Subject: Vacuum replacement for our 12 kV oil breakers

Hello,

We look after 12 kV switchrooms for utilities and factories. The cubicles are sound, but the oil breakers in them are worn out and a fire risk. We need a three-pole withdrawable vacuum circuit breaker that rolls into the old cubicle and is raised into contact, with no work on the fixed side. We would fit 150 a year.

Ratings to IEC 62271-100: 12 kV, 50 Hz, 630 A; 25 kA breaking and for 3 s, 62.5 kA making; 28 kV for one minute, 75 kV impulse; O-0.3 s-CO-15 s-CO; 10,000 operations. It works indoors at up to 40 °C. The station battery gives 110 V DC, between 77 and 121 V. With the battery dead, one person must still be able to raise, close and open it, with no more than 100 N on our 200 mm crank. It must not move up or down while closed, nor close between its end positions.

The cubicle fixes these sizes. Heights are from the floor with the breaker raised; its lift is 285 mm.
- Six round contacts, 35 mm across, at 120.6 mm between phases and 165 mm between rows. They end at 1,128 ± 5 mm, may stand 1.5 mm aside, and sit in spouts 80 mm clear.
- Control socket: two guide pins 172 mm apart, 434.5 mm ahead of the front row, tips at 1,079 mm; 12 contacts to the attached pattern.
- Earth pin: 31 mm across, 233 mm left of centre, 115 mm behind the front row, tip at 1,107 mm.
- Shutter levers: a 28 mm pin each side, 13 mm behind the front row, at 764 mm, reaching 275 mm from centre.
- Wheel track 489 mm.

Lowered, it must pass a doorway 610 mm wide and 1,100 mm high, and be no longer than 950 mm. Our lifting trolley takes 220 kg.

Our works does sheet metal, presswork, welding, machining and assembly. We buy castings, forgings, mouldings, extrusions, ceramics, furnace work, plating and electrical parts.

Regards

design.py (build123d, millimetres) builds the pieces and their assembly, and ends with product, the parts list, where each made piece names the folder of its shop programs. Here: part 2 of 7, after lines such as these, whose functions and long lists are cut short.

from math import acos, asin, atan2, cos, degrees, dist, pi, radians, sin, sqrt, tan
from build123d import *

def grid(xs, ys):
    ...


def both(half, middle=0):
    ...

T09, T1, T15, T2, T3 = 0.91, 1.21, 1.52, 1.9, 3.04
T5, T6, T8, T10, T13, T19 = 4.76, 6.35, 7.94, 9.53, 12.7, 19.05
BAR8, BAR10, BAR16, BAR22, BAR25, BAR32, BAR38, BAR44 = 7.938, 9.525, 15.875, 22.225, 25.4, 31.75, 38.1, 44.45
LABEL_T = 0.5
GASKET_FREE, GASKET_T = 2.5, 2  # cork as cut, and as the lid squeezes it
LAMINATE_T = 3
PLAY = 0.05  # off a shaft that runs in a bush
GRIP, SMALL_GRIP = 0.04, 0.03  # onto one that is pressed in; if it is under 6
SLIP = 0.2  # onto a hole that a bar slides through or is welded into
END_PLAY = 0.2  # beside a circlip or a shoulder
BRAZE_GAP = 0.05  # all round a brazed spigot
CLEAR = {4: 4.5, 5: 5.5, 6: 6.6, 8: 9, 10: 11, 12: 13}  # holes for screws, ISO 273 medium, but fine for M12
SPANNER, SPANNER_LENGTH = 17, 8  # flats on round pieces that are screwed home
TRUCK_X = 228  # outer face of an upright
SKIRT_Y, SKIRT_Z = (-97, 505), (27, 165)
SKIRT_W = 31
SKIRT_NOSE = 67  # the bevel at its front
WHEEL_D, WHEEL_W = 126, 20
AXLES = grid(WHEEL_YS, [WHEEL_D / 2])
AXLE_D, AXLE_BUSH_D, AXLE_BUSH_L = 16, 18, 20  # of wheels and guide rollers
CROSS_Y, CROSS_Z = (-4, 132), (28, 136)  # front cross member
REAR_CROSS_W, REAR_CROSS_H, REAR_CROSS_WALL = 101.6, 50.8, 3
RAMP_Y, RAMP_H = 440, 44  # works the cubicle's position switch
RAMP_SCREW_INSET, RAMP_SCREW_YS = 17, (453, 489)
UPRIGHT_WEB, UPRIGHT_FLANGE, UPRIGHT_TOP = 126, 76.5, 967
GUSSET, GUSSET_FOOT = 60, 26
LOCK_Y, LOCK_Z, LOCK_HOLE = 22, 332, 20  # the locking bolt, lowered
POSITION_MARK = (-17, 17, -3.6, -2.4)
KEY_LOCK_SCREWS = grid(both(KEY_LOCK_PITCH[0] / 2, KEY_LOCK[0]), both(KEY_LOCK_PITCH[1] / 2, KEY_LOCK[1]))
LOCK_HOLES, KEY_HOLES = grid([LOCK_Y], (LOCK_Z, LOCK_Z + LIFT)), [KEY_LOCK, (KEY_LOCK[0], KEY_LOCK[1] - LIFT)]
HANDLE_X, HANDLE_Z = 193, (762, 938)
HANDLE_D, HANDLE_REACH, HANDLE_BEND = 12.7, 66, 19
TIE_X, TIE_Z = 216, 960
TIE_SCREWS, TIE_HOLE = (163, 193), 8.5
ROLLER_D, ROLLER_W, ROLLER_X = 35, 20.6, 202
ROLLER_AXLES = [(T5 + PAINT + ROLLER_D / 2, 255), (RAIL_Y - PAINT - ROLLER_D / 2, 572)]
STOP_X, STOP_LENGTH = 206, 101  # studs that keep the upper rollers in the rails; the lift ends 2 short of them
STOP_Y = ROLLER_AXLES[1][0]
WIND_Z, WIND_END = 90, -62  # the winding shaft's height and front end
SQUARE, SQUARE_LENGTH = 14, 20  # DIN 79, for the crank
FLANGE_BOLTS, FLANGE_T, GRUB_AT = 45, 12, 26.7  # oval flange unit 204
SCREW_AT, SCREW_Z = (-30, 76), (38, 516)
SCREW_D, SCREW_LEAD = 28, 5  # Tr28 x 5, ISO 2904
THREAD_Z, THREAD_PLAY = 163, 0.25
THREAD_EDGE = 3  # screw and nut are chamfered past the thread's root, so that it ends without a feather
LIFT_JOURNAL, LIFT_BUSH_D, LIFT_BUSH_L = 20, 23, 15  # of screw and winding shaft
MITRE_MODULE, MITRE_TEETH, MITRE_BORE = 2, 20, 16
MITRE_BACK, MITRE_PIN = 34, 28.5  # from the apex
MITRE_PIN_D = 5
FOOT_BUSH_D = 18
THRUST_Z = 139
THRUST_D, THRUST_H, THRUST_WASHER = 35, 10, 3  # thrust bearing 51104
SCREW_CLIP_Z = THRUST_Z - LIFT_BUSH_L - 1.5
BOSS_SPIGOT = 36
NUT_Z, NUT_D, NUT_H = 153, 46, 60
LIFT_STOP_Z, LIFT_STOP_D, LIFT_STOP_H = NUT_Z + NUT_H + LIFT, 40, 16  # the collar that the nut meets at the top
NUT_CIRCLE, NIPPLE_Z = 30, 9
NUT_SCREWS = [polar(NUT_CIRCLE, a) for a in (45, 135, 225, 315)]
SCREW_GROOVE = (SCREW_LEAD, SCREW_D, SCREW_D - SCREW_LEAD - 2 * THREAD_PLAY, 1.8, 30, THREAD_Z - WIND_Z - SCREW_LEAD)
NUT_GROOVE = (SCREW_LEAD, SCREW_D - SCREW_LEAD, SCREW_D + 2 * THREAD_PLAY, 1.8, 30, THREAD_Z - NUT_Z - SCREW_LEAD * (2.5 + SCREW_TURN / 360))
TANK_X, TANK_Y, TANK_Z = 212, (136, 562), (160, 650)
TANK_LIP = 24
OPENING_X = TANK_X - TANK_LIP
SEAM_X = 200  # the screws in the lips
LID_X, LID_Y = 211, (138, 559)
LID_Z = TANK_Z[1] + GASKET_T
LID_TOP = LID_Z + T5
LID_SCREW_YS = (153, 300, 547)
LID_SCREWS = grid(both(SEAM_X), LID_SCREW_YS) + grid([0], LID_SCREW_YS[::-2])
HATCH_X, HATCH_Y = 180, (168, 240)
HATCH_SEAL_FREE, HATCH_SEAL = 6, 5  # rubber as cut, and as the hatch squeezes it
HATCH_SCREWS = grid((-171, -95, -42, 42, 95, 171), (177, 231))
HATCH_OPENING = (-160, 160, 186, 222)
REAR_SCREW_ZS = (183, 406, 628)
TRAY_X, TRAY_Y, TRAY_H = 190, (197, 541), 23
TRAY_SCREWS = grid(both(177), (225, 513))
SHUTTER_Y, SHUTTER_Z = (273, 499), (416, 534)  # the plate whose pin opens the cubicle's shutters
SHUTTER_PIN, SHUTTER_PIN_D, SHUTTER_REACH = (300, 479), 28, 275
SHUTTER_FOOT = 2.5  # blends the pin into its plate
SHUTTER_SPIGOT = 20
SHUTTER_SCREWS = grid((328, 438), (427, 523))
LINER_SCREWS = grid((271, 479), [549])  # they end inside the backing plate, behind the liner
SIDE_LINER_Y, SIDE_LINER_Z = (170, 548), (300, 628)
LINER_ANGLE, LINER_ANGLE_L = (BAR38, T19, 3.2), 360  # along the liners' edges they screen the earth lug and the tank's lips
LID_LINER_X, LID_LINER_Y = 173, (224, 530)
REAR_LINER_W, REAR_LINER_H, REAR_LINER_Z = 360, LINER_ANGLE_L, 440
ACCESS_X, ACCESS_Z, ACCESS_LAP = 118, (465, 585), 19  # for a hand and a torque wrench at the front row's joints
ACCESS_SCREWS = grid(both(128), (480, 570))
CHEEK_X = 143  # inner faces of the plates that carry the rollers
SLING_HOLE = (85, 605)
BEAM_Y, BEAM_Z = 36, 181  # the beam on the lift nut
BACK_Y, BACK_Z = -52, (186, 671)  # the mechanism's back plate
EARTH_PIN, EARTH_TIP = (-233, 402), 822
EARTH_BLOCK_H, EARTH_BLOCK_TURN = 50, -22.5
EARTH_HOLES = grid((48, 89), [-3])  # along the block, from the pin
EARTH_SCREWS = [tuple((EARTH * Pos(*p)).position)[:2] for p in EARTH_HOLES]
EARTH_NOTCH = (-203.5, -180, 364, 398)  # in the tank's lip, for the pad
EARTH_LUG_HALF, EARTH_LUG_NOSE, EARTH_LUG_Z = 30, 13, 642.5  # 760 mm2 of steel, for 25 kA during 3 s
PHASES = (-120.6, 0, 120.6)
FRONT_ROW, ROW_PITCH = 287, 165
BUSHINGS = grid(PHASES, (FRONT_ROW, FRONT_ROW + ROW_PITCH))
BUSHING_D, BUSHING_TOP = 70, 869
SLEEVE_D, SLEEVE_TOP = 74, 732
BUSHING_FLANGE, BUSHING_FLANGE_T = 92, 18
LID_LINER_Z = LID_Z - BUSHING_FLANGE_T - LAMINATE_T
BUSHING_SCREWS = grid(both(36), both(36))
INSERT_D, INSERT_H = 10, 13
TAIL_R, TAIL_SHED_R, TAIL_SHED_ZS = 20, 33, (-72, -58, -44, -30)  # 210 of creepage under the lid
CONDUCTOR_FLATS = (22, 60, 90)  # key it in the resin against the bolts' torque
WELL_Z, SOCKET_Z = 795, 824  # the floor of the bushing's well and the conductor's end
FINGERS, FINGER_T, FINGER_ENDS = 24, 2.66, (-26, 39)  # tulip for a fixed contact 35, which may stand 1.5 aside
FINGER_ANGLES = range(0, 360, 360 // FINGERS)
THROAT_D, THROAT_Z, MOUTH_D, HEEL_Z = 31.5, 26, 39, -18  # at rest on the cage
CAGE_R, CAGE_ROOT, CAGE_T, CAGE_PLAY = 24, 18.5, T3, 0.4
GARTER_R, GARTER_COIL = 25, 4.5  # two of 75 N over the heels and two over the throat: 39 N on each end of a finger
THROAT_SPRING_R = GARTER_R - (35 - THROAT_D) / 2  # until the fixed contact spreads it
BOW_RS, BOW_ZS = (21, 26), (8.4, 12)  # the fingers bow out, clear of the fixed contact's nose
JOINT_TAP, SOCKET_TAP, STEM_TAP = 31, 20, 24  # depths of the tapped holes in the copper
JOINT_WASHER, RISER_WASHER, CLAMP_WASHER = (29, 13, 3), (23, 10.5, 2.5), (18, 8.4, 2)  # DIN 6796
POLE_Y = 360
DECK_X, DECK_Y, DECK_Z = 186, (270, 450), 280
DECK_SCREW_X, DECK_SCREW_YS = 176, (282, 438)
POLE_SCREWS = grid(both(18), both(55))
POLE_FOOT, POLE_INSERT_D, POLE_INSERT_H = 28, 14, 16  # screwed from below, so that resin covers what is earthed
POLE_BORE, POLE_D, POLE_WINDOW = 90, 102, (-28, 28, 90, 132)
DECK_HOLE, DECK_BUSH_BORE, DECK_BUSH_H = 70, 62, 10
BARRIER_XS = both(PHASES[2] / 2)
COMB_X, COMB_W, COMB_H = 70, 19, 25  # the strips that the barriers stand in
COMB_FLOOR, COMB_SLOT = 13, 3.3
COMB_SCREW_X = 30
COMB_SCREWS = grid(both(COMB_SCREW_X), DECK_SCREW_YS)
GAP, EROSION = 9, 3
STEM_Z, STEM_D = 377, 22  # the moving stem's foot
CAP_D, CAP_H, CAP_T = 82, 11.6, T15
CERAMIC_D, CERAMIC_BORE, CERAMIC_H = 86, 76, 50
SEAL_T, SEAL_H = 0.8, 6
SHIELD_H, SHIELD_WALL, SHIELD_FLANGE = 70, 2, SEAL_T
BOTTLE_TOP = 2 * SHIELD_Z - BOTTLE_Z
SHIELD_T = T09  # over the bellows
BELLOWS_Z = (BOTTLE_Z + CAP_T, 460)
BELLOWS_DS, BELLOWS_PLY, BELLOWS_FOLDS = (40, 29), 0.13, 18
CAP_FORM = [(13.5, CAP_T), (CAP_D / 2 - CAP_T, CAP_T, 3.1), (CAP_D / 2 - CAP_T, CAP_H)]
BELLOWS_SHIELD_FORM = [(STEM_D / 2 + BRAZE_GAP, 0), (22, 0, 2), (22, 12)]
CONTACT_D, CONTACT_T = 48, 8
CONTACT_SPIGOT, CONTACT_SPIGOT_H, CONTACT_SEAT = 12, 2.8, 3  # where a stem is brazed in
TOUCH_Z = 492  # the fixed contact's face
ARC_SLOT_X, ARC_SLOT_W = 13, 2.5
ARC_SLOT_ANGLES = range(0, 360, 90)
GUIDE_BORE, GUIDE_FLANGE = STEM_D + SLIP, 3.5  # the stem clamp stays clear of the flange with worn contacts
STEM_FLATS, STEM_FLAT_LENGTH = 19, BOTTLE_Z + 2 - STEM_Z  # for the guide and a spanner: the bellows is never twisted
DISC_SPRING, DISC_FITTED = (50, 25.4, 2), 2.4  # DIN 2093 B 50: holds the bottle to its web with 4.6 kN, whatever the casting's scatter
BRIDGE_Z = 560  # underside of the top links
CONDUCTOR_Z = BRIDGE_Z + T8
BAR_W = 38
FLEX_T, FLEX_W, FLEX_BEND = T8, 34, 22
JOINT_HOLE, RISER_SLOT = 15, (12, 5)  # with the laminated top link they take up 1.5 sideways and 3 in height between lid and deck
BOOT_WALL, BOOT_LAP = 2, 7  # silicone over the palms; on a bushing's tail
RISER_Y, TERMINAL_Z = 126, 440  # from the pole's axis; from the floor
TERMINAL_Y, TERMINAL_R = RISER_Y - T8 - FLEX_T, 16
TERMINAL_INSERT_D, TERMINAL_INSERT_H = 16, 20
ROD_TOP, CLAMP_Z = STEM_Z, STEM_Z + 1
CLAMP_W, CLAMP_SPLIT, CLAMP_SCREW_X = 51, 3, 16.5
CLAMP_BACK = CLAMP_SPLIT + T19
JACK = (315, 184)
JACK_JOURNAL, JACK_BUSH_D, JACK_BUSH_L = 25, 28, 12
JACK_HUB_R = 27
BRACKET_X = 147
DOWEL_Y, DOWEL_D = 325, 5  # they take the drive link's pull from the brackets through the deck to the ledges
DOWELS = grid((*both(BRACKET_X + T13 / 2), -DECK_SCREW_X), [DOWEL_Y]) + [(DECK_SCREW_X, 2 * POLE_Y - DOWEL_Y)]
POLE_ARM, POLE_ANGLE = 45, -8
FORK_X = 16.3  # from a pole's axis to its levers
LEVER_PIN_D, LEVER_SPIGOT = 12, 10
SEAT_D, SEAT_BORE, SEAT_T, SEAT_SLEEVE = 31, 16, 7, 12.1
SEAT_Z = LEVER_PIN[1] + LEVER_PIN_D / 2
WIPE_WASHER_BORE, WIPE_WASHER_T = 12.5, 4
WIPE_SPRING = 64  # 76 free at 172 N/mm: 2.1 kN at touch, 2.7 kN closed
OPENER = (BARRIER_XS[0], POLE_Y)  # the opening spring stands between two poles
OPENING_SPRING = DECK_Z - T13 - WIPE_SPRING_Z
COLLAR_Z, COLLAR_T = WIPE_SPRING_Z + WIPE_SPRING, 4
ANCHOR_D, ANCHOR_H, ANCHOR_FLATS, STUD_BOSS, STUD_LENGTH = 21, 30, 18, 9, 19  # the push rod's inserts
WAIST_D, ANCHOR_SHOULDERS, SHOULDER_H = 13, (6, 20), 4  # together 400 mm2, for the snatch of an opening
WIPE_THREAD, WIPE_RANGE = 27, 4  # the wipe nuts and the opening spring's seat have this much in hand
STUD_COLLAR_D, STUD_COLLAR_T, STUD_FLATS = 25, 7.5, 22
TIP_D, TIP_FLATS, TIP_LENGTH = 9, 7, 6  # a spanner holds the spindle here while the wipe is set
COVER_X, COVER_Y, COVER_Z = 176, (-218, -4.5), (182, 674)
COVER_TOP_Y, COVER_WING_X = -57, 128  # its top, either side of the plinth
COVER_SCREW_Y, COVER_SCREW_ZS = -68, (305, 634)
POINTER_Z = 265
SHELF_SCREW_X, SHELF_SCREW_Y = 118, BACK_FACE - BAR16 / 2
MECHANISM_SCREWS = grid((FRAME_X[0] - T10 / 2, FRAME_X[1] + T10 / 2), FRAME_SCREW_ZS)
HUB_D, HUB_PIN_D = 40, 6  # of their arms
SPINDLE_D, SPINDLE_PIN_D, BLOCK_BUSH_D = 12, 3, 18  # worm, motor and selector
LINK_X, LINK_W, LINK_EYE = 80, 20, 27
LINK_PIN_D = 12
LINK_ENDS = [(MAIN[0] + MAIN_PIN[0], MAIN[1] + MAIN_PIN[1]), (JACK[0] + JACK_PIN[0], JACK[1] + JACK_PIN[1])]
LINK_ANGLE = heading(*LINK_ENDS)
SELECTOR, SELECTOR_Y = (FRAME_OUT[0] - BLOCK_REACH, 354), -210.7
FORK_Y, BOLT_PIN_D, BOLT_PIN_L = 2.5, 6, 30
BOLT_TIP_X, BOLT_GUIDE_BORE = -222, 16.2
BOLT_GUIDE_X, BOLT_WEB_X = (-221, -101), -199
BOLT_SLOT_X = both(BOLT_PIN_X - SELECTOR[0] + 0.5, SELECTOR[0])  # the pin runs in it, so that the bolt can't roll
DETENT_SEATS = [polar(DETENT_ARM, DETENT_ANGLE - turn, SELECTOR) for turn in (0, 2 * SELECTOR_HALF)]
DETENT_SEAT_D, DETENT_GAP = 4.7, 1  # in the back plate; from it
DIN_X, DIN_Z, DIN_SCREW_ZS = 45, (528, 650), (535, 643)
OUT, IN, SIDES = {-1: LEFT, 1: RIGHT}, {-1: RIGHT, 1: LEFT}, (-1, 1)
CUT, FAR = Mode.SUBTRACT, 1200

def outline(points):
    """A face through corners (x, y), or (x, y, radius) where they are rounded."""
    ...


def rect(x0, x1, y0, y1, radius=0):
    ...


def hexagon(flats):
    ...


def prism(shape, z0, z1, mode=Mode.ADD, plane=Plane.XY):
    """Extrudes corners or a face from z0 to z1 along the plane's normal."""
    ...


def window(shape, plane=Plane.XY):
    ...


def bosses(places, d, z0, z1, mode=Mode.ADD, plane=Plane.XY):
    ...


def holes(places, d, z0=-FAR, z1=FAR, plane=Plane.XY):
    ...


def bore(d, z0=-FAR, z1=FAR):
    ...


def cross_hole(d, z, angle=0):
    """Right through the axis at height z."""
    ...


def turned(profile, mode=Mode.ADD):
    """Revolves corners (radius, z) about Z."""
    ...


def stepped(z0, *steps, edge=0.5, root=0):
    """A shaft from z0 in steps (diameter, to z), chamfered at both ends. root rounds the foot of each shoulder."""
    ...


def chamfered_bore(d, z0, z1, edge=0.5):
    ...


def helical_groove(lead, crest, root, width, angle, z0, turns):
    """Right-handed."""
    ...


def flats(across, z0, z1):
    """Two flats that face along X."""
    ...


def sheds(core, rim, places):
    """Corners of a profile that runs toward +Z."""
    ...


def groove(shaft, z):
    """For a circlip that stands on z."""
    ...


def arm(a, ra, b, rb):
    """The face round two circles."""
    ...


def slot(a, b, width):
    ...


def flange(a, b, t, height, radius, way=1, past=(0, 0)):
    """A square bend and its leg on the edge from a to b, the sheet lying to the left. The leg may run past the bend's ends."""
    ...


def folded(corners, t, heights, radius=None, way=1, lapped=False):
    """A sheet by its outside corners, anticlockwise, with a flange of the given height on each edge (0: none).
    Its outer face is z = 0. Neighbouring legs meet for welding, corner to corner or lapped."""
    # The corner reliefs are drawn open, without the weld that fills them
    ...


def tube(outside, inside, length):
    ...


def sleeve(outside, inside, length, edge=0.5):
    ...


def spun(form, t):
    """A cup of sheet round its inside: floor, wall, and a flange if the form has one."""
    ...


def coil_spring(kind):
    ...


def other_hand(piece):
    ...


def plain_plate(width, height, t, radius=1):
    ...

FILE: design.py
# ---------------------------------------------------------------- Truck

def skirt_corners(inset=0):
    (y0, y1), (z0, z1), slant = SKIRT_Y, SKIRT_Z, inset * tan(pi / 8)
    return [(y0 + inset, z0), (y1 - inset, z0), (y1 - inset, z1 - inset), (y0 + SKIRT_NOSE + slant, z1 - inset), (y0 + inset, z1 - SKIRT_NOSE - slant)]


def make_left_skirt():
    with BuildPart() as part:
        folded(skirt_corners(), T3, [0] + [SKIRT_W] * 4)
        holes(AXLES, AXLE_D + SLIP)
    return part.part


def make_right_skirt():
    with BuildPart() as part:
        add(make_left_skirt())
        holes(grid(RAMP_SCREW_YS, [RAMP_SCREW_INSET]), CLEAR[6], -SKIRT_Z[1], T3 - SKIRT_Z[1], Plane.XZ)
    return other_hand(part.part)


def make_position_ramp():
    with BuildPart() as part:
        rear, foot = SKIRT_Y[1], 2 * T3
        prism([(RAMP_Y, foot), (rear, foot), (rear, RAMP_H, 14), (RAMP_Y, foot + 2)], -T3, 0)
        flange((RAMP_Y, foot), (rear, foot), T3, 26, T3, way=-1)
        holes(grid(RAMP_SCREW_YS, [-RAMP_SCREW_INSET]), CLEAR[6], plane=Plane.XZ)
    return part.part


def make_side_rail():
    with BuildPart() as part:
        prism(skirt_corners(T3), 0, T5)
        holes(AXLES, AXLE_D + SLIP)
    return part.part


def make_front_cross_member():
    with BuildPart() as part:
        depth, shaft_z = CROSS_Z[1] - CROSS_Z[0], WIND_Z - CROSS_Z[1]
        folded(rect(*both(TRUCK_X), *CROSS_Y), T5, [depth, 0, depth, 0], way=-1)
        holes([SCREW_AT], BOSS_SPIGOT + SLIP)
        holes([(SCREW_AT[0], shaft_z)], 35, -10, 10, Plane.XZ)
        holes(grid(both(FLANGE_BOLTS, SCREW_AT[0]), [shaft_z]), 11, -10, 10, Plane.XZ)  # oval flange unit 204
    return part.part


def make_rear_cross_member():
    with BuildPart() as part:
        w, h, wall = REAR_CROSS_W / 2, REAR_CROSS_H / 2, REAR_CROSS_WALL
        prism(rect(*both(w), *both(h), 2 * wall), *both(TRUCK_X))
        window(rect(*both(w - wall), *both(h - wall), wall))
    return part.part


def upright(key_holes):
    with BuildPart() as part:
        foot = CROSS_Z[1]
        folded(rect(0, UPRIGHT_WEB, foot, UPRIGHT_TOP), T5, [0, 0, 0, UPRIGHT_FLANGE])
        prism([(foot, UPRIGHT_FLANGE), (foot + GUSSET_FOOT + GUSSET, UPRIGHT_FLANGE),
               (foot + GUSSET_FOOT, UPRIGHT_FLANGE + GUSSET), (foot, UPRIGHT_FLANGE + GUSSET)], 0, T5, plane=Plane.YZ)
        holes(LOCK_HOLES + key_holes, LOCK_HOLE)
        holes(KEY_LOCK_SCREWS, CLEAR[8])
        holes([(TIE_Z, TRUCK_X - x) for x in TIE_SCREWS], TIE_HOLE, plane=Plane.YZ)
    return part.part


def make_left_upright():
    return upright(KEY_HOLES)


def make_right_upright():
    return other_hand(upright([]))


def make_guide_rail():
    with BuildPart() as part:
        prism(rect(*both(BAR22 / 2), 0, BAR10), 0, UPRIGHT_TOP - CROSS_Z[1])
    return part.part


def make_handle():
    span = HANDLE_Z[1] - HANDLE_Z[0]
    with BuildPart() as part:
        with BuildLine():
            FilletPolyline((0, 0), (-HANDLE_REACH, 0), (-HANDLE_REACH, span), (0, span), radius=HANDLE_BEND)
        with BuildSketch(Plane.YZ):
            Circle(HANDLE_D / 2)
        sweep()
    return part.part


def make_tie_bar():
    with BuildPart() as part:
        prism(rect(*both(TIE_X), 0, BAR25), *both(T13 / 2))
        holes([(s * x, 0) for s in SIDES for x in TIE_SCREWS], 8, plane=Plane.XZ)
        holes(grid(both(STOP_X), [STOP_Y - T5]), 8)
    return part.part


def make_wheel():
    with BuildPart() as part:
        r, w = WHEEL_D / 2, WHEEL_W / 2
        turned([(0, -w - 1), (18, -w - 1), (19, -w), (r, -w, 3), (r, w, 3), (19, w), (18, w + 1), (0, w + 1)])
        chamfered_bore(AXLE_BUSH_D, -w - 1, w + 1)
    return part.part


def make_wheel_pin():
    with BuildPart() as part:
        stepped(-3, (25, 0), (AXLE_D - PLAY, SKIRT_W + 4), edge=0.8)
        groove(AXLE_D, SKIRT_W + END_PLAY)
    return part.part


def make_position_label():
    with BuildPart() as part:
        add(plain_plate(40, 18, LABEL_T))
        prism(rect(*POSITION_MARK), LABEL_T - 0.3, LABEL_T, CUT)  # the line that the pointer is read against
    return part.part


def make_winding_label():
    return plain_plate(53, 40, LABEL_T)


# ---------------------------------------------------------------- Lift

def make_screw_boss():
    with BuildPart() as part:
        seat = THRUST_Z - CROSS_Z[1]
        stepped(seat - LIFT_BUSH_L, (BOSS_SPIGOT, 0), (50, 12))
        bore(THRUST_D + 1, seat)  # thrust bearing 51104
        chamfered_bore(LIFT_BUSH_D, seat - LIFT_BUSH_L, seat)
    return part.part


def make_winding_boss():
    return sleeve(44, LIFT_BUSH_D, SCREW_AT[1] - MITRE_BACK - 0.3 - CROSS_Y[0] - T5)


def make_foot_bar():
    with BuildPart() as part:
        prism(rect(*both(BAR38 / 2), CROSS_Y[0] + T5 - SCREW_AT[1], CROSS_Y[1] - T5 - SCREW_AT[1]), 0, BAR16)
        bore(FOOT_BUSH_D)
    return part.part


def make_lift_screw():
    with BuildPart() as part:
        foot, top, start, end = (z - WIND_Z for z in (*SCREW_Z, THREAD_Z, LIFT_STOP_Z))
        relief = SCREW_D - 2 * THREAD_EDGE
        stepped(foot, (MITRE_BORE - PLAY, 22), (LIFT_JOURNAL - PLAY, THRUST_Z + THRUST_H - WIND_Z),
                (34, NUT_Z - WIND_Z), (relief, start), (SCREW_D, end), (LIFT_JOURNAL - PLAY, top), edge=1.5)
        for z, way in ((start, 1), (end, -1)):
            turned([(relief / 2, z), (SCREW_D / 2, z), (SCREW_D / 2, z + way * THREAD_EDGE)], CUT)
        groove(LIFT_JOURNAL, SCREW_CLIP_Z - WIND_Z)
        cross_hole(MITRE_PIN_D, -MITRE_PIN)
        cross_hole(HUB_PIN_D, LIFT_STOP_Z + LIFT_STOP_H / 2 - WIND_Z)
        helical_groove(*SCREW_GROOVE, (LIFT_STOP_Z - THREAD_Z) // SCREW_LEAD + 2)
    return part.part


def make_lift_stop():
    with BuildPart() as part:
        add(sleeve(LIFT_STOP_D, LIFT_JOURNAL, LIFT_STOP_H))
        cross_hole(HUB_PIN_D, LIFT_STOP_H / 2)
    return part.part


def make_lift_nut():
    with BuildPart() as part:
        stepped(0, (NUT_D, BEAM_Z - 10 - NUT_Z), (2 * NUT_CIRCLE + 12, BEAM_Z - NUT_Z), (NUT_D, NUT_H), edge=1)
        chamfered_bore(NUT_GROOVE[1], 0, NUT_H, THREAD_EDGE)
        holes(NUT_SCREWS, 6)
        holes([(0, NIPPLE_Z)], 6, 0, FAR, Plane.XZ)
        helical_groove(*NUT_GROOVE, NUT_H // SCREW_LEAD + 1)
    return part.part


def make_grease_nipple():  # DIN 71412 A, M6
    with BuildPart() as part:
        turned([(0, -5.5), (2.4, -5.5), (3, -4.9), (3, 3), (2.45, 4.4), (2.45, 5.8), (3.25, 6.8), (3.25, 7.9), (1.6, 10.5), (0, 10.5)])
        prism(hexagon(7), 0, 3)
        bore(2.5, -FAR, 3)
    return part.part


def make_winding_shaft():
    with BuildPart() as part:
        end = SCREW_AT[1] - WIND_END
        stepped(14, (MITRE_BORE - PLAY, MITRE_BACK), (LIFT_JOURNAL - PLAY, end - SQUARE_LENGTH), (18, end))
        prism(outline(rect(*both(15), *both(15))) - outline(rect(*both(SQUARE / 2), *both(SQUARE / 2))), end - SQUARE_LENGTH, end, CUT)
        cross_hole(MITRE_PIN_D, MITRE_PIN)
    return part.part


def make_mitre_gear():
    """The pitch cone's apex is the origin."""
    m, r = MITRE_MODULE, MITRE_MODULE * MITRE_TEETH / 2
    tip, gap = m * cos(pi / 4), [(0.5 * m, -1.25 * m), (0.86 * m, 0), (1.42 * m, 1.2 * m)]
    gap += [(-u, v) for u, v in gap[::-1]]
    with BuildPart() as part:
        turned([(MITRE_BORE / 2, 15), (13, 15), (0.7 * (r + tip), 0.7 * (r - tip)), (r + tip, r - tip), (16, 2 * r - 16), (16, MITRE_BACK), (MITRE_BORE / 2, MITRE_BACK)])
        ends = [Plane((k * r, 0, k * r), x_dir=(0, -1, 0), z_dir=(1, 0, 1)) * outline([(k * u, k * v) for u, v in gap]) for k in (0.6, 1.05)]
        space = loft(ends, ruled=True, mode=Mode.PRIVATE)
        with PolarLocations(0, MITRE_TEETH):
            add(space, mode=CUT)
        cross_hole(MITRE_PIN_D, MITRE_PIN)
    return part.part


def make_flange_bearing_housing():
    with BuildPart() as part:
        for s in SIDES:
            prism(arm((0, 0), 30, (s * FLANGE_BOLTS, 0), 11.5), 0, FLANGE_T)
        turned([(0, FLANGE_T), (29, FLANGE_T), (28, 25.5, 2), (0, 25.5)])
        bore(28.3)
        holes(grid(both(FLANGE_BOLTS), [0]), 12)
    return part.part


def make_flange_bearing_ring():
    with BuildPart() as part:
        add(tube(28.2, LIFT_JOURNAL, 31))
        holes([(0, GRUB_AT)], 6, 0, FAR, Plane.YZ)
    return part.part


# ---------------------------------------------------------------- Tank and carriage

def tank_side():
    with BuildPart() as part:
        folded(rect(*TANK_Y, *TANK_Z), T3, [TANK_LIP] * 4)
        holes(SHUTTER_SCREWS, CLEAR[10])
        holes(LINER_SCREWS, CLEAR[6])
        holes(grid(LID_SCREW_YS, [TANK_X - SEAM_X]), CLEAR[6], -TANK_Z[1], T3 - TANK_Z[1], Plane.XZ)
        holes(grid(REAR_SCREW_ZS, [TANK_X - SEAM_X]), CLEAR[6], TANK_Y[1] - T3, TANK_Y[1], Plane.YZ)
    return part.part


def make_left_tank_side():
    with BuildPart() as part:
        add(tank_side())
        x0, x1, y0, y1 = EARTH_NOTCH
        prism(rect(y0, y1, TANK_X + x0, TANK_X + x1, 4), -TANK_Z[1], T3 - TANK_Z[1], CUT, Plane.XZ)
    return part.part


def make_right_tank_side():
    return other_hand(tank_side())


def link_z(y):
    return LINK_ENDS[0][1] + (y - LINK_ENDS[0][0]) * tan(radians(LINK_ANGLE))


def link_slot(y, half=8):
    """Where the drive link passes a wall."""
    return rect(*both(half, LINK_X), *both(19, round(link_z(y))), 3)


def make_tank_front():
    with BuildPart() as part:
        folded(rect(*both(OPENING_X), *TANK_Z), T5, [TRAY_Y[0] + 8 - TANK_Y[0], 0, 30, 0], way=-1)
        window(link_slot(TANK_Y[0]))
        window(rect(*both(ACCESS_X), *ACCESS_Z, 12))
        holes(ACCESS_SCREWS, 6)
        holes([(0, TANK_Y[0] - LID_SCREW_YS[0])], CLEAR[6], -TANK_Z[1], T5 - TANK_Z[1], Plane.XZ)
    return part.part


def make_access_cover():
    with BuildPart() as part:
        prism(rect(*both(ACCESS_X + ACCESS_LAP), ACCESS_Z[0] - ACCESS_LAP / 2, ACCESS_Z[1] + ACCESS_LAP / 2, 5), 0, T2)
        holes(ACCESS_SCREWS, CLEAR[6])
    return part.part


def make_tank_rail():
    with BuildPart() as part:
        folded(rect(*both(OPENING_X), -28, 0), T3, [0, 0, TANK_LIP, 0], way=-1)
        holes([(0, LID_SCREW_YS[2] - TANK_Y[1])], CLEAR[6])
    return part.part


def make_deck_ledge():
    with BuildPart() as part:
        prism([(0, 0), (BAR44, 0), (BAR44, -T6), (T6, -T6), (T6, -BAR44), (0, -BAR44)], *both((DECK_Y[1] - DECK_Y[0]) / 2), plane=Plane.XZ)
        holes([(TANK_X - T3 - DECK_SCREW_X, y - POLE_Y) for y in DECK_SCREW_YS], CLEAR[8])
        holes([(TANK_X - T3 - DECK_SCREW_X, DOWEL_Y - POLE_Y)], DOWEL_D)
    return part.part


def make_backing_plate():
    with BuildPart() as part:
        prism([(312, 412, 8), (454, 412, 8), (496, 561, 8), (254, 561, 8)], 0, T10)
        window(rect(346, 420, 440, 535, 10))
        holes(SHUTTER_SCREWS, 10)
        holes(LINER_SCREWS, 6)
    return part.part


def make_cheek():
    with BuildPart() as part:
        low, high = TANK_Z[0] + 12, TANK_Z[1] - 12
        prism([(BACK_Y, 230), (12, 230, 6), (BEAM_Y - 6, low), (TANK_Y[0], low), (TANK_Y[0], high), (BACK_Y, high)], 0, T6)
        window(rect(-15, 100, 375, 515, 20))
        holes(ROLLER_AXLES + [(LOCK_Y, LOCK_Z)], BAR25 + SLIP)
        window(rect(*both((T6 + SLIP) / 2, LOCK_Y), ROLLER_AXLES[0][1], LOCK_Z))
        holes([SLING_HOLE], 30)
    return part.part


def make_roller_axle():
    with BuildPart() as part:
        end, shoulder = ROLLER_X + AXLE_BUSH_L - 0.5, ROLLER_X - END_PLAY
        stepped(-end, (AXLE_D - PLAY, -shoulder), (BAR25, shoulder), (AXLE_D - PLAY, end))
    return part.part


def make_guide_roller():
    with BuildPart() as part:
        r = ROLLER_D / 2
        turned([(0, 0), (r - 0.5, 0), (r, 0.5), (r, ROLLER_W - 3.5), (r - 3.5, ROLLER_W), (0, ROLLER_W)])
        chamfered_bore(AXLE_BUSH_D, 0, ROLLER_W)
    return part.part


def make_nut_beam():
    with BuildPart() as part:
        x, y = SCREW_AT
        prism(rect(*both(CHEEK_X, -x), BEAM_Y - y, TANK_Y[0] - y), 0, T10)
        bore(NUT_D + 1)
        holes(NUT_SCREWS, CLEAR[6])
    return part.part


def make_bolt_guide():
    with BuildPart() as part:
        stepped(BOLT_GUIDE_X[0], (BAR25, BOLT_GUIDE_X[1]))
        chamfered_bore(BOLT_GUIDE_BORE, *BOLT_GUIDE_X)
        prism(slot(*grid([0], BOLT_SLOT_X), BOLT_PIN_D + SLIP), -FAR, 0, CUT, Plane.YZ)
    return part.part


def make_bolt_web():  # carries the guide to both cheeks, should the lift be wound against the shot bolt
    with BuildPart() as part:
        prism(rect(BOLT_WEB_X, CHEEK_X + T6, ROLLER_AXLES[0][1] + BAR25 / 2, LOCK_Z - BAR25 / 2), *both(T6 / 2))
    return part.part


def make_back_plate():
    with BuildPart() as part:
        wall = COVER_X - T2
        half = wall - 2 * T5
        prism(rect(*both(wall - 1), *BACK_Z), 0, T5)
        window(rect(-wall - 3, 5 - wall, *both(15, POINTER_Z), 2))  # the pointer passes here
        for s, z in grid(SIDES, COVER_SCREW_ZS):
            window(rect(s * half, s * wall, *both(20, z)))
            flange((s * half, z - s * 15), (s * half, z + s * 15), T5, 28, T5)
        holes(grid(COVER_SCREW_ZS, [BACK_Y - COVER_SCREW_Y]), CLEAR[6], plane=Plane.YZ)
        holes(MECHANISM_SCREWS, CLEAR[6])
        holes([SELECTOR], SPINDLE_D + 0.3)
        holes(DETENT_SEATS, DETENT_SEAT_D)
        holes(grid([DIN_X], DIN_SCREW_ZS), 5)
        window(link_slot(BACK_Y, 14))
    return part.part


def make_top_rail():
    with BuildPart() as part:
        prism(rect(*both(COVER_WING_X), *both(BAR16 / 2)), -BAR16, 0)
        holes(grid(both(SHELF_SCREW_X), [0]), 6)
    return part.part


def make_rear_cover():
    with BuildPart() as part:
        prism(rect(*both(TANK_X - 3), TANK_Z[0] + 4, TANK_Z[1] - 4, 5), 0, T2)
        holes(grid(both(SEAM_X), REAR_SCREW_ZS), CLEAR[6])
    return part.part


def make_tray():
    with BuildPart() as part:
        folded(rect(*both(TRAY_X), *TRAY_Y), T2, [TRAY_H] * 4, lapped=True)
        holes(TRAY_SCREWS, CLEAR[6])
    return part.part


def make_tray_post():
    return tube(T13, CLEAR[6], TRAY_H - T2 + T3)


def make_tray_lug():
    with BuildPart() as part:
        prism(rect(-11, 26, *both(12), 3), 0, T6)
        bore(6)
    return part.part


def make_lid_gasket():
    with BuildPart() as part:
        prism(rect(*both(LID_X), *LID_Y, 4), 0, GASKET_FREE)
        window(rect(*both(OPENING_X), LID_Y[0] + 28, LID_Y[1] - 25, 4))
        window(rect(*EARTH_NOTCH, 4))
        holes(LID_SCREWS, CLEAR[6])
    return part.part


def make_lid():
    """Austenitic, so that no magnetic ring closes round a phase."""
    with BuildPart() as part:
        prism(rect(*both(LID_X), *LID_Y, 4), 0, T5)
        holes(BUSHINGS, BUSHING_D + 1)
        holes(LID_SCREWS + [(x + u, y + v) for x, y in BUSHINGS for u, v in BUSHING_SCREWS], CLEAR[6])
        window(rect(*HATCH_OPENING, 8))
        holes(HATCH_SCREWS, CLEAR[6])
        holes(EARTH_SCREWS[:1], BAR25 + 3 * SLIP)
        holes(EARTH_SCREWS[1:], CLEAR[10])
    return part.part


def make_earth_pad():  # 410 mm2 of tinned copper from the lug, through the lid, to the block
    return sleeve(BAR25, CLEAR[10], LID_TOP - EARTH_LUG_Z)


def make_earth_lug():  # takes a fault current from the tank to the earth pin, past the lid's gasket
    with BuildPart() as part:
        root = T3 - TANK_X - EARTH_SCREWS[0][0]
        prism([(root, -EARTH_LUG_HALF), (EARTH_LUG_NOSE, -EARTH_LUG_HALF, 5), (EARTH_LUG_NOSE, EARTH_LUG_HALF, 5), (root, EARTH_LUG_HALF)], -T13, 0)
        bore(10)
    return part.part


def make_hatch():
    with BuildPart() as part:
        prism(rect(*both(HATCH_X), *HATCH_Y, 4), 0, T3)
        holes(HATCH_SCREWS, CLEAR[6])
    return part.part


def make_hatch_gasket():
    with BuildPart() as part:
        prism(rect(*both(HATCH_X), *HATCH_Y, 4), 0, HATCH_SEAL_FREE)
        window(rect(*HATCH_OPENING, 8))
        holes(HATCH_SCREWS, CLEAR[6])
    return part.part

def make_shutter_plate():
    with BuildPart() as part:
        prism(rect(*SHUTTER_Y, *SHUTTER_Z, 1), 0, T5)
        holes(SHUTTER_SCREWS, CLEAR[10])
        holes([SHUTTER_PIN], SHUTTER_SPIGOT + SLIP)
    return part.part


def make_shutter_pin():
    with BuildPart() as part:
        r = SHUTTER_PIN_D / 2
        stepped(-4, (SHUTTER_SPIGOT, 0), (SHUTTER_PIN_D, SHUTTER_REACH - TANK_X - T5), edge=1)
        turned([(0, 0), (r + SHUTTER_FOOT, 0), (r + SHUTTER_FOOT, 1), (r, 1 + SHUTTER_FOOT), (0, 1 + SHUTTER_FOOT)])
    return part.part


def make_earth_block():
    with BuildPart() as part:
        prism([(-18, -16, 1), (104, -16, 2), (104, 12, 2), (16, 26, 2), (-14, 14, 2)], 0, EARTH_BLOCK_H)
        holes(EARTH_HOLES, CLEAR[10])
        holes(EARTH_HOLES[:1], RISER_WASHER[0] + 0.5, EARTH_BLOCK_H - RISER_WASHER[2])  # sinks the conical washer
        bore(16)
    return part.part


def make_earth_pin():
    with BuildPart() as part:
        tip = EARTH_TIP - LID_TOP - EARTH_BLOCK_H
        turned([(0, -30), (7, -30), (8, -29), (8, -4), (6.5, -4), (6.5, 0), (15.5, 0), (15.5, tip - 44), (10.5, tip - 25), (6.5, tip - 25), (6.5, tip, 5), (0, tip)])
    return part.part


def make_side_liner():
    with BuildPart() as part:
        prism(rect(*SIDE_LINER_Y, *SIDE_LINER_Z, 6), 0, LAMINATE_T)
    return part.part


def make_liner_angle():
    wide, high, wall = LINER_ANGLE
    with BuildPart() as part:
        prism([(0, 0), (wide, 0), (wide, -wall), (wall, -wall), (wall, -high), (0, -high)], *both(LINER_ANGLE_L / 2), plane=Plane.XZ)
    return part.part


def make_lid_liner():  # bonded under the bushings' flanges, it screens the lid and its screws
    with BuildPart() as part:
        prism(rect(*both(LID_LINER_X), *LID_LINER_Y, 6), 0, LAMINATE_T)
        holes(BUSHINGS, 2 * TAIL_SHED_R + 2)
    return part.part


def make_rear_liner():
    return plain_plate(REAR_LINER_W, REAR_LINER_H, LAMINATE_T, 6)


# ---------------------------------------------------------------- Bushings: z = 0 is the lid's underside

def conductor():
    """Its waist and flats key it in the resin."""
    r, z0, z1 = BAR25 / 2, CONDUCTOR_Z - LID_Z, SOCKET_Z - LID_Z
    with BuildPart(mode=Mode.PRIVATE) as part:
        turned([(0, z0), (r, z0, 0.5), (r, -10), (r - 2, -6), (r - 2, 6), (r, 10), (r, z1, 2), (0, z1)])
        flats(*CONDUCTOR_FLATS)
    return part.part


def make_bushing():
    with BuildPart() as part:
        r, top, floor, tail = BUSHING_D / 2, BUSHING_TOP - LID_Z, WELL_Z - LID_Z, CONDUCTOR_Z + 1 - LID_Z
        turned([(0, tail), (TAIL_R, tail, 2), *sheds(TAIL_R, TAIL_SHED_R, TAIL_SHED_ZS), (TAIL_R, -BUSHING_FLANGE_T),
                (r, -BUSHING_FLANGE_T), (r, top, 2.5), (r - 6, top, 2), (r - 6, floor, 3), (0, floor)])
        prism(rect(*both(BUSHING_FLANGE / 2), *both(BUSHING_FLANGE / 2), 10), -BUSHING_FLANGE_T, 0)
        add(conductor(), mode=CUT)
        holes(BUSHING_SCREWS, INSERT_D, -INSERT_H, 0)
    return part.part


def make_bushing_conductor():
    with BuildPart() as part:
        add(conductor())
        bore(12, -FAR, CONDUCTOR_Z + JOINT_TAP - LID_Z)
        bore(8, SOCKET_Z - SOCKET_TAP - LID_Z)
    return part.part


def make_bushing_sleeve():
    with BuildPart() as part:
        inner, outer, top = BUSHING_D / 2, SLEEVE_D / 2, SLEEVE_TOP - LID_TOP
        turned([(inner, 0), (outer, 0), (outer, top - 12), (inner + 0.6, top), (inner, top)])
    return part.part


def make_tulip_contact():
    """One finger, by radius and height over the conductor's end. It rocks on its heel; the notch hangs it on the cage."""
    (foot, tip), heel, throat, inner, half = FINGER_ENDS, BAR25 / 2, THROAT_D / 2, CAGE_ROOT - 3.5, GARTER_COIL / 2
    (under, over), (hollow, back) = both((CAGE_T + CAGE_PLAY) / 2, CAGE_T / 2), BOW_RS
    seat = lambda r, z: [(r, z + half + 3.3), (r - half, z + half + 1), (r - half, z + half - 1), (r - 1, z), (r - half, z - half + 1), (r - half, z - half - 1)]
    with BuildPart() as part:
        prism([(heel + 2.5, foot), (heel, HEEL_Z - 2, 4), (heel, HEEL_Z + 2, 4), (inner, HEEL_Z + 9), (inner, under), (CAGE_ROOT, under), (CAGE_ROOT, over), (inner, over),
               (inner, over + 2), (hollow, BOW_ZS[0]), (hollow, BOW_ZS[1], 4), (throat, THROAT_Z - 2, 4), (throat, THROAT_Z + 2, 4), (MOUTH_D / 2, tip, 1),
               (THROAT_SPRING_R, tip, 1), *seat(THROAT_SPRING_R, THROAT_Z), (back, BOW_ZS[1] + 4, 4), (back, over),
               *seat(GARTER_R, HEEL_Z), (GARTER_R, HEEL_Z - half - 3.3), (GARTER_R, foot, 1)], *both(FINGER_T / 2))
    return part.part


def make_tulip_cage():
    with BuildPart() as part:
        bosses([(0, 0)], 2 * CAGE_R, 0, CAGE_T)
        for angle in FINGER_ANGLES:
            window(rect(CAGE_ROOT, 2 * CAGE_R, *both((FINGER_T + CAGE_PLAY) / 2)), Plane.XY.rotated((0, 0, angle)))
        bore(CLEAR[8])
    return part.part


def garter(radius):
    with BuildPart() as part:
        Torus(radius, GARTER_COIL / 2)
        window(rect(-0.5, 0.5, 0, 30), Plane.XY.rotated((0, 0, 180 / FINGERS)))  # its ends hook together here
    return part.part


# ---------------------------------------------------------------- Poles

def make_deck():
    with BuildPart() as part:
        prism(rect(*both(DECK_X), *DECK_Y, 4), -T13, 0)
        window(rect(*both(5.75, LINK_X), DECK_Y[0] - 10, DECK_Y[0] + 36, 3))
        window(rect(-TANK_X, EARTH_SCREWS[0][0] + EARTH_LUG_NOSE + 2, *both(EARTH_LUG_HALF + 2, EARTH_SCREWS[0][1]), 3))  # passes the earth lug on the way in
        holes(grid(PHASES, [POLE_Y]), DECK_HOLE)
        holes([OPENER], 12)
        holes([(x + u, POLE_Y + v) for x in PHASES for u, v in POLE_SCREWS], CLEAR[8])
        holes(grid((*both(DECK_SCREW_X), *both(BRACKET_X + T13 / 2)), DECK_SCREW_YS), CLEAR[8])
        holes(COMB_SCREWS, 6)
        holes(DOWELS, DOWEL_D)
    return part.part


def make_deck_bush():
    """Sealed into the foot of a pole, it hides the deck and the edge of its hole from the stem clamp."""
    with BuildPart() as part:
        inner, neck, rim, foot = DECK_BUSH_BORE / 2, DECK_HOLE / 2 - 0.5, (POLE_BORE - SLIP) / 2, 0.5 - T13
        turned([(inner, foot, 1), (neck, foot, 1), (neck, 0), (rim, 0), (rim, DECK_BUSH_H, 1), (inner, DECK_BUSH_H, 3)])
    return part.part


def make_pole_support():
    """The lower terminal is on a ribbed post, 160 above the deck and some 245 from it along the resin."""
    under, over, terminal = BOTTLE_TOP + COLLAR_T - DECK_Z, BRIDGE_Z - DISC_FITTED - DECK_Z, TERMINAL_Z - DECK_Z
    inner, outer, post = POLE_BORE / 2, POLE_D / 2, Plane.XZ.offset(-TERMINAL_Y)
    with BuildPart() as part:
        prism(rect(*both(outer + 1), *both(66), 12), 0, POLE_FOOT)
        turned([(0, 0), (outer, 0), (outer, over + 55, 2), (inner, over + 55, 2), (inner, over, 3), (0, over)])
        ribbed = outline([(0, 0), (TERMINAL_R, 0), *sheds(TERMINAL_R, 27, (70, 86)), (TERMINAL_R, TERMINAL_Y, 2), (0, TERMINAL_Y)])
        revolve(Pos(0, 0, terminal) * ribbed, Axis((0, 0, terminal), (0, 1, 0)))
        bore(POLE_BORE, -1, under)
        bore(DISC_SPRING[1])
        window(rect(*POLE_WINDOW, 5), Plane.XZ)  # for the stem clamp and its connector
        prism(rect(*POLE_WINDOW[:2], over, over + 70), 0, 60, CUT, Plane.XZ)  # for the top link
        holes(POLE_SCREWS, POLE_INSERT_D, 0, POLE_INSERT_H)
        holes([(0, terminal)], TERMINAL_INSERT_D, 0, TERMINAL_INSERT_H, post)
    return part.part


def ceramic(stock=0):
    """The lower end is z = 0."""
    with BuildPart() as part:
        add(sleeve(CERAMIC_D, CERAMIC_BORE, CERAMIC_H))
        if stock:
            turned(rect(CERAMIC_BORE / 2 + 0.5, CERAMIC_D / 2 - 0.5, -stock, CERAMIC_H + stock))
    return part.part


def make_ceramic():
    return ceramic()


def make_end_cap():
    with BuildPart() as part:
        add(spun(CAP_FORM, CAP_T))
        wall, edge, root = CAP_D / 2 - CAP_T, CAP_D / 2 - SEAL_T, CAP_H - SEAL_H
        turned([(0, root - 0.7), (wall, root - 0.7), (edge, root), (edge, CAP_H), (0, CAP_H)], CUT)  # leaves the sealing edge
    return part.part


def make_vapour_shield():
    """One piece of copper, a contact gap away from the contacts' rim. Its thin fin lies between the ceramics."""
    inner, edge = CONTACT_D / 2 + GAP, 0.4 * SHIELD_WALL
    with BuildPart() as part:
        turned(rect(inner, inner + SHIELD_WALL, *both(SHIELD_H / 2), edge))
        turned(rect(inner + SHIELD_WALL, CAP_D / 2, *both(SHIELD_FLANGE / 2)))
    return part.part


def make_bellows():  # the room that its convolutions fill
    return tube(*BELLOWS_DS, BELLOWS_Z[1] - BELLOWS_Z[0])


def make_bellows_shield():
    return spun(BELLOWS_SHIELD_FORM, SHIELD_T)


def arc_slots():
    """Slanted, so that they drive the arc round."""
    for angle in ARC_SLOT_ANGLES:
        window(arm((ARC_SLOT_X, 0), ARC_SLOT_W / 2, (ARC_SLOT_X, CONTACT_D / 2), ARC_SLOT_W / 2), Plane.XY.rotated((0, 0, angle)))


def make_contact():
    """The moving one. Its face is z = 0."""
    with BuildPart() as part:
        r, seat, floor = CONTACT_D / 2, CONTACT_SPIGOT / 2 + BRAZE_GAP, CONTACT_T - CONTACT_SEAT
        turned([(0, 1), (8, 1), (9, 0), (r, 0, 2.5), (r, CONTACT_T, 2), (seat, CONTACT_T), (seat, floor), (0, floor)])
        arc_slots()
    return part.part


def make_fixed_contact():
    """Of the other hand, and brazed slot over slot: the current runs out along one petal and back along the one that faces it, and this loop drives the arc."""
    return other_hand(make_contact())


def make_fixed_stem():
    with BuildPart() as part:
        foot = TOUCH_Z + CONTACT_T - BOTTLE_TOP
        stepped(foot - CONTACT_SPIGOT_H, (CONTACT_SPIGOT, foot), (25, -CAP_T), (2 * (CAP_FORM[0][0] - BRAZE_GAP), 0), (37.5, COLLAR_T), (25, BRIDGE_Z - BOTTLE_TOP))
        bore(12, BRIDGE_Z - BOTTLE_TOP - JOINT_TAP)
    return part.part


def make_moving_stem():
    with BuildPart() as part:
        collar, top = BELLOWS_Z[1] + SHIELD_T - STEM_Z, TOUCH_Z - GAP - CONTACT_T - STEM_Z
        stepped(0, (STEM_D, collar), (31, collar + 3), (STEM_D, top), (CONTACT_SPIGOT, top + CONTACT_SPIGOT_H))
        flats(STEM_FLATS, 0, STEM_FLAT_LENGTH)
        bore(12, 0, STEM_TAP)
    return part.part


def make_stem_guide():
    with BuildPart() as part:
        stepped(-GUIDE_FLANGE, (40, 0), (2 * CAP_FORM[0][0] - PLAY, 20))
        bore(GUIDE_BORE, 0)
        window(Face(Wire.make_circle(GUIDE_BORE / 2)) - [outline(rect(s * (STEM_FLATS + SLIP) / 2, s * 20, -20, 20)) for s in SIDES])
    return part.part


def anchor(z, way, mode=Mode.ADD):
    """The end of an insert in the push rod: waists against pulling, flats against turning."""
    rim, core, (first, second) = ANCHOR_D / 2, WAIST_D / 2, ANCHOR_SHOULDERS
    waists = [(core, 0, 0), (core, first, 0), (rim, first + SHOULDER_H, 0), (rim, first + SHOULDER_H + 2, 0),
              (core, first + 2 * SHOULDER_H + 2, 0), (core, second, 0), (rim, second + SHOULDER_H, 0)]
    with BuildPart(mode=Mode.PRIVATE) as part:
        turned([(r, z + way * h, edge) for r, h, edge in [(0, 0, 0), *waists, (rim, ANCHOR_H, 4), (0, ANCHOR_H, 0)]])
        flats(ANCHOR_FLATS, *sorted((z + way * second, z + way * ANCHOR_H)))
    add(part.part, mode=mode)


def make_push_rod():
    with BuildPart() as part:
        top = ROD_TOP - STUD_BOSS - COLLAR_Z - COLLAR_T
        turned([(0, 0), (18, 0), *sheds(18, 29, range(30, 100, 16)), (18, top, 3), (0, top)])
        anchor(0, 1, CUT)
        anchor(top, -1, CUT)
    return part.part


def make_rod_stud():
    """Screwed into the moving stem on the bench, spanner against spanner. It carries no current."""
    with BuildPart() as part:
        turned([(0, -STUD_BOSS), *grid([WAIST_D / 2], (-STUD_BOSS, -STUD_COLLAR_T)), *grid([STUD_COLLAR_D / 2], (-STUD_COLLAR_T, 0)),
                (4.7, 0), (4.7, 3), (6, 3), (6, STUD_LENGTH - 1), (5, STUD_LENGTH), (0, STUD_LENGTH)])
        anchor(-STUD_BOSS, -1)
        flats(STUD_FLATS, -STUD_COLLAR_T, 0)
    return part.part


def make_rod_spindle():
    with BuildPart() as part:
        step, r = SEAT_Z - SEAT_SLEEVE + WIPE_RANGE - COLLAR_Z, SEAT_BORE / 2 - PLAY
        tip = step - WIPE_THREAD - TIP_LENGTH
        turned([(0, tip), (TIP_D / 2, tip, 0.5), (TIP_D / 2, step - WIPE_THREAD), (6, step - WIPE_THREAD + 1.5), (6, step - 3), (4.7, step - 3), (4.7, step), (r, step),
                (r, 0), (17, 0), (17, COLLAR_T), (0, COLLAR_T)])
        anchor(COLLAR_T, 1)
        flats(TIP_FLATS, tip, tip + TIP_LENGTH)
    return part.part


def make_spring_seat():
    """The lever pins run under its flange, either side of the sleeve."""
    with BuildPart() as part:
        stepped(-SEAT_SLEEVE, (20, 0), (SEAT_D, SEAT_T), root=0.5)
        bore(SEAT_BORE)
    return part.part


def make_wipe_washer():
    return tube(SEAT_D, WIPE_WASHER_BORE, WIPE_WASHER_T)


def make_contact_spring():
    coils = int(WIPE_SPRING / 7)
    with BuildPart() as part:
        add(tube(30.7, 16.8, WIPE_SPRING))
        for k in range(1, coils):
            turned(rect(13.25, 16, *both(0.175 * WIPE_SPRING / coils, WIPE_SPRING * k / coils)), CUT)
    return part.part


def make_opening_spring():
    return coil_spring("opening")


def make_opening_spring_guide():
    """Its shoulder under the deck is z = 0."""
    with BuildPart() as part:
        head = -round(OPENING_SPRING + SEAT_T + SEAT_SLEEVE + WIPE_RANGE)
        stepped(head - SPANNER_LENGTH, (20, head), (SEAT_BORE - 2 * PLAY, 0), (9.5, 3), (12, 12), edge=1)
        flats(SPANNER, head - SPANNER_LENGTH, head)
    return part.part


def clamp_half(hole):
    """Two grip the moving stem with 800 mm2 of silvered copper."""
    with BuildPart() as part:
        prism(rect(*both(CLAMP_W / 2), CLAMP_SPLIT, CLAMP_BACK), 0, T19)
        bore(STEM_D)
        holes(grid(both(CLAMP_SCREW_X), [T19 / 2]), hole, plane=Plane.XZ)
    return part.part


def make_stem_clamp():
    return clamp_half(8)


def make_stem_clamp_cap():
    return clamp_half(CLEAR[8])


def make_flexible_connector():
    with BuildPart() as part:
        t, eye = FLEX_T, TERMINAL_Z - CLAMP_Z
        prism([(CLAMP_BACK, 0), (TERMINAL_Y + t, 0, FLEX_BEND + t), (TERMINAL_Y + t, eye + 18), (TERMINAL_Y, eye + 18, 3), (TERMINAL_Y, t, FLEX_BEND), (CLAMP_BACK, t)],
              *both(FLEX_W / 2), plane=Plane.YZ)
        holes([(0, eye)], CLEAR[10], plane=Plane.XZ)
    return part.part


def make_top_link():
    with BuildPart() as part:
        ends = [(0, 0), (0, FRONT_ROW - POLE_Y)]
        prism(arm(ends[0], BAR_W / 2, ends[1], BAR_W / 2), 0, FLEX_T)
        holes(ends[:1], CLEAR[12])
        holes(ends[1:], JOINT_HOLE)
    return part.part


def make_riser():
    """The lower terminal's bolt is the origin; it is tightened last, through the rear opening."""
    with BuildPart() as part:
        height, upper, (width, travel) = CONDUCTOR_Z - TERMINAL_Z, POLE_Y + RISER_Y - FRONT_ROW - ROW_PITCH, RISER_SLOT
        folded(rect(*both(BAR_W / 2), -20, height), T8, [0, 0, upper + 16, 0], radius=10)
        window(slot(*grid([0], both(travel / 2)), width))
        fillet(part.edges().filter_by(Axis.Y).group_by(Axis.Z)[-1], BAR_W / 2 - 3)  # no live corner
        holes([(0, upper)], JOINT_HOLE, -height, T8 - height, Plane.XZ)
    return part.part


def bolt_cap(washer_d):
    """Over the washer of a live bolt, 3 % under its size."""
    with BuildPart() as part:
        r, deep, wall = round(0.97 * washer_d / 2, 1), 11, 3
        turned([(0, deep), (r, deep, 2), (r, 0), (r + wall, 0, 2), (r + wall, deep + wall, 2 + wall), (0, deep + wall)])
    return part.part


def joint_boot(inner, depth, reach):
    """A bolt cap with a skirt round the palm. The bar leaves toward -Y."""
    outer, side = inner + BOOT_WALL, TAIL_R + BOOT_WALL
    with BuildPart() as part:
        bosses([(0, 0)], 2 * outer, -depth, BOOT_WALL)
        prism(rect(*both(side), -reach, 0), -depth, BOOT_WALL)
        bore(2 * inner, -depth, 0)
        prism(rect(*both(TAIL_R), -FAR, 0), -depth, 0, CUT)
        window(rect(*both(outer), -FAR, -reach))
        bore(JOINT_WASHER[0])
        add(bolt_cap(JOINT_WASHER[0]))
    return part.part


def make_pole_boot():
    return joint_boot(DISC_SPRING[0] / 2 + 1, FLEX_T + DISC_FITTED, 38)


def make_joint_cap():
    return joint_boot(TAIL_R, T8 + 1 + BOOT_LAP, 16)


def make_phase_barrier():
    with BuildPart() as part:
        prism(rect(-135, 170, 0, LID_LINER_Z - 4 - DECK_Z - COMB_FLOOR, 6), *both(LAMINATE_T / 2))
    return part.part


def make_barrier_comb():
    with BuildPart() as part:
        prism(rect(*both(COMB_X), *both(COMB_W / 2)), 0, COMB_H)
        for x in BARRIER_XS:
            prism(rect(*both(COMB_SLOT / 2, x), *both(COMB_W)), COMB_FLOOR, COMB_H, CUT)
        holes(grid(both(COMB_SCREW_X), [0]), CLEAR[6])
    return part.part


def make_jack_bracket():
    with BuildPart() as part:
        top, (y0, y1) = DECK_Z - T13 - JACK[1], (y - JACK[0] for y in DECK_Y)
        prism([(y0, top), (y0, top - 28, 6), (-24, -24, 16), (18, -24, 16), (y1, top - 28, 6), (y1, top)], 0, T13)
        window([(-12, top - 18, 6), (8, 20, 6), (92, top - 18, 6)])
        bore(JACK_BUSH_D)
        holes([(y - JACK[0], T13 / 2) for y in DECK_SCREW_YS], 8, -top, 22 - top, Plane.XZ)
        holes([(DOWEL_Y - JACK[0], T13 / 2)], DOWEL_D, -top, 11 - top, Plane.XZ)
    return part.part


def make_jack_shaft():
    with BuildPart() as part:
        end, shoulder = BRACKET_X + T13, BRACKET_X - 0.3
        stepped(-end, (JACK_JOURNAL - PLAY, -shoulder), (BAR38, shoulder), (JACK_JOURNAL - PLAY, end), edge=1)
    return part.part


def make_pole_lever():
    with BuildPart() as part:
        prism(arm((0, 0), JACK_HUB_R, (POLE_ARM, 0), 14), 0, T6)
        bore(BAR38 + SLIP)
        holes([(POLE_ARM, 0)], LEVER_SPIGOT)
    return part.part


def make_lever_pin():
    with BuildPart() as part:
        stepped(-T6, (LEVER_SPIGOT + GRIP, 0), (LEVER_PIN_D, FORK_X - 10.5))
    return part.part


def pin_arm(hub_r, shaft_d, pin):
    with BuildPart() as part:
        prism(arm((0, 0), hub_r, pin, 13), 0, T6)
        bore(shaft_d + SLIP)
        holes([pin], LINK_PIN_D)
    return part.part
